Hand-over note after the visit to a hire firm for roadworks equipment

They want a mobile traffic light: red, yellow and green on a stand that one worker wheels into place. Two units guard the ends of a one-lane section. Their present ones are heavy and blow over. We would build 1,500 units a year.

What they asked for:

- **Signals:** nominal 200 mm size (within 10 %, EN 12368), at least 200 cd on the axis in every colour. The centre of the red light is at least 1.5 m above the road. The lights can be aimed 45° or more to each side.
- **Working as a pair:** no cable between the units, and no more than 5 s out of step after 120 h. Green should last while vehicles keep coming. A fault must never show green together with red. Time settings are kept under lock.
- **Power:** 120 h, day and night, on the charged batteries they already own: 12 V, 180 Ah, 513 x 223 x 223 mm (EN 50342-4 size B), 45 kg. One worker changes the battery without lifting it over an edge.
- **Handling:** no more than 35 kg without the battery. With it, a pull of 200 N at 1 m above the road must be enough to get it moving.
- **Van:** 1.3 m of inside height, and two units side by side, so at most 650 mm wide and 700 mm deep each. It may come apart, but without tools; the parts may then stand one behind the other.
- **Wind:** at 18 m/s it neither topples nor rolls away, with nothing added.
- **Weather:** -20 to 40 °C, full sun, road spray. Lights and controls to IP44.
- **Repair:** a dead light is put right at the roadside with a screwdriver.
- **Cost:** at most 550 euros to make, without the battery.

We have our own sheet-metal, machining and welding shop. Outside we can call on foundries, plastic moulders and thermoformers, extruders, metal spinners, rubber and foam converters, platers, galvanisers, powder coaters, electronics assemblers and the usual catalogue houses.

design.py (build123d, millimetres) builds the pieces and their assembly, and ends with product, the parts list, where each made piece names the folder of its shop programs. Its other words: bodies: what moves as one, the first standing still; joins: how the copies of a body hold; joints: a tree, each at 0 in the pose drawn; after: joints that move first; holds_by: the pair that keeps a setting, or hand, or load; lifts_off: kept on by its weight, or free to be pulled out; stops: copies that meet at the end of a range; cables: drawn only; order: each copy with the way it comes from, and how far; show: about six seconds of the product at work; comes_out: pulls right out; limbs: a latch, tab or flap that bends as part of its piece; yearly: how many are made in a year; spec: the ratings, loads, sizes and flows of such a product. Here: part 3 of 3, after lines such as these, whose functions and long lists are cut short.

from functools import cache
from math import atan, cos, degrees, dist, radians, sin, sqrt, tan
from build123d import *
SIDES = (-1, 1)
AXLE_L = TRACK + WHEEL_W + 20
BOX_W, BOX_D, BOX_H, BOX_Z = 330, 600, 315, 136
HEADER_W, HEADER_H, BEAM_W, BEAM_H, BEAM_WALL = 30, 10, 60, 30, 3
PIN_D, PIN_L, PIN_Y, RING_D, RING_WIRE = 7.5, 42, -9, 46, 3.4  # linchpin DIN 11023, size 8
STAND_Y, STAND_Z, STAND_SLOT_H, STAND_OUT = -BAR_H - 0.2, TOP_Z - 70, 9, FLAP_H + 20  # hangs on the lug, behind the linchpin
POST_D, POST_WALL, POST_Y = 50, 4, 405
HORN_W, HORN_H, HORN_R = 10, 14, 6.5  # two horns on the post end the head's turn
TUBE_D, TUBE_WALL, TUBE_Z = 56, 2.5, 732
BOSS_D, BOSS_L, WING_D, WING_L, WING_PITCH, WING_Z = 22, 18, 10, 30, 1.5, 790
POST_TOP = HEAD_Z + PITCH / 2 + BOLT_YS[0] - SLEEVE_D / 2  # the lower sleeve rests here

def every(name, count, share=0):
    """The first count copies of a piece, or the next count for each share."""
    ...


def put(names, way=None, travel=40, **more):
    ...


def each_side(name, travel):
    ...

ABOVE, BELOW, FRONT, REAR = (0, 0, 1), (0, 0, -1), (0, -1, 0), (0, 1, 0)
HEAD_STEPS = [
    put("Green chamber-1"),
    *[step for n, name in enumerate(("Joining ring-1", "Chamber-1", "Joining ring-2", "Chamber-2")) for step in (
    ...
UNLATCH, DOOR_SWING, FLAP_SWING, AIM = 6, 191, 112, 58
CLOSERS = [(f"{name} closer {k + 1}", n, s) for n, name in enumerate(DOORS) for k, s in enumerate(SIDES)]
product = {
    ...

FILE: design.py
    "order": [
        put("Box floor-1"), put(["Battery stop-1", *every("Battery rail", 2)], ABOVE), *each_side("Box side", 20), put("Box back-1", REAR),
        put("Leg bar-1", BELOW), put(every("Leg", 2), BELOW), put(every("Foot", 2), BELOW), *each_side("Axle plate", 20), *each_side("Hinge plate", 20),
        {"group": "top", "steps": [
            put("Box top-1"), put(["Header-1", *every("Brace beam", 2)], BELOW), put("Lug-1", BELOW),
            put("Post-1", ABOVE), put(every("Brace", 2), ABOVE, 200),
        ]},
        put("@top", ABOVE), put("Cable gland-2", ABOVE), put("Gland nut-2", path=[[0, 0, -2 * BEAM_H], [0, -BOX_D, 0]]),
        put("Axle-1", (1, 0, 0), AXLE_L), *each_side("Spacer", 130),
        *[put([f"Wheel hub-{n}", f"Tyre-{n}"], (s, 0, 0), 90) for n, s in zip((1, 2), SIDES)],
        *each_side("Wheel washer", 20), *each_side("Axle cap", 20),
        {"group": "head", "steps": HEAD_STEPS}, put("@head", ABOVE, POST_TOP + HORN_H - TUBE_Z + 20),
        put("Supply plug-1", BELOW), put("Battery-1", FRONT, BOX_D), put("Battery strap-1", in_place="threaded"),
        put(["Plus clamp-1", "Minus clamp-1", "Line fuse-1"], ABOVE, 25),
        {"group": "flap", "steps": [put("Flap-1"), put("Hinge tube-1", FRONT)]},
        put("@flap", FRONT, 60), *each_side("Hinge dowel", 40),
        put("Flap stand-1", FRONT),
        put(["Linchpin-1", "Linchpin ring-1"], ABOVE, 60),  # with its ring flipped up
    ],
    "show": [
        {"light": True, "seconds": 1},  # the lamps burn one at a time
        {"move": {"wing screw": 360}, "seconds": 0.4},
        {"move": {"aim": 35}, "seconds": 0.8},
        {"move": {"aim": 0}, "seconds": 0.6},
        {"move": {"wing screw": 0}, "seconds": 0.4},
        {"move": {closer: UNLATCH for closer, n, _ in CLOSERS if n == 1} | {"ring": 110}, "seconds": 0.4},
        {"move": {"linchpin": PIN_L + 20}, "seconds": 0.4},
        {"move": {"stand": STAND_OUT}, "seconds": 0.6},
        {"move": {"yellow door": 90, "flap": 90}, "seconds": 1.2},
        {"move": {"yellow door": 0, "flap": 0}, "seconds": 1},
    ],
    # IP44 is the rating of head and controller; the battery box is vented round its flap and drained
    "spec": {"volts": 12, "watts": 12.5, "ip": 44, "run_hours": 150,
             "loads": [{"on": "Chamber-1", "newtons": 75, "way": [0, 1, 0]},
                       {"on": "Mounting tube-1", "newtons": 250, "way": [0, 1, 0], "at": [0, POST_Y, WING_Z + 100]}]},
}
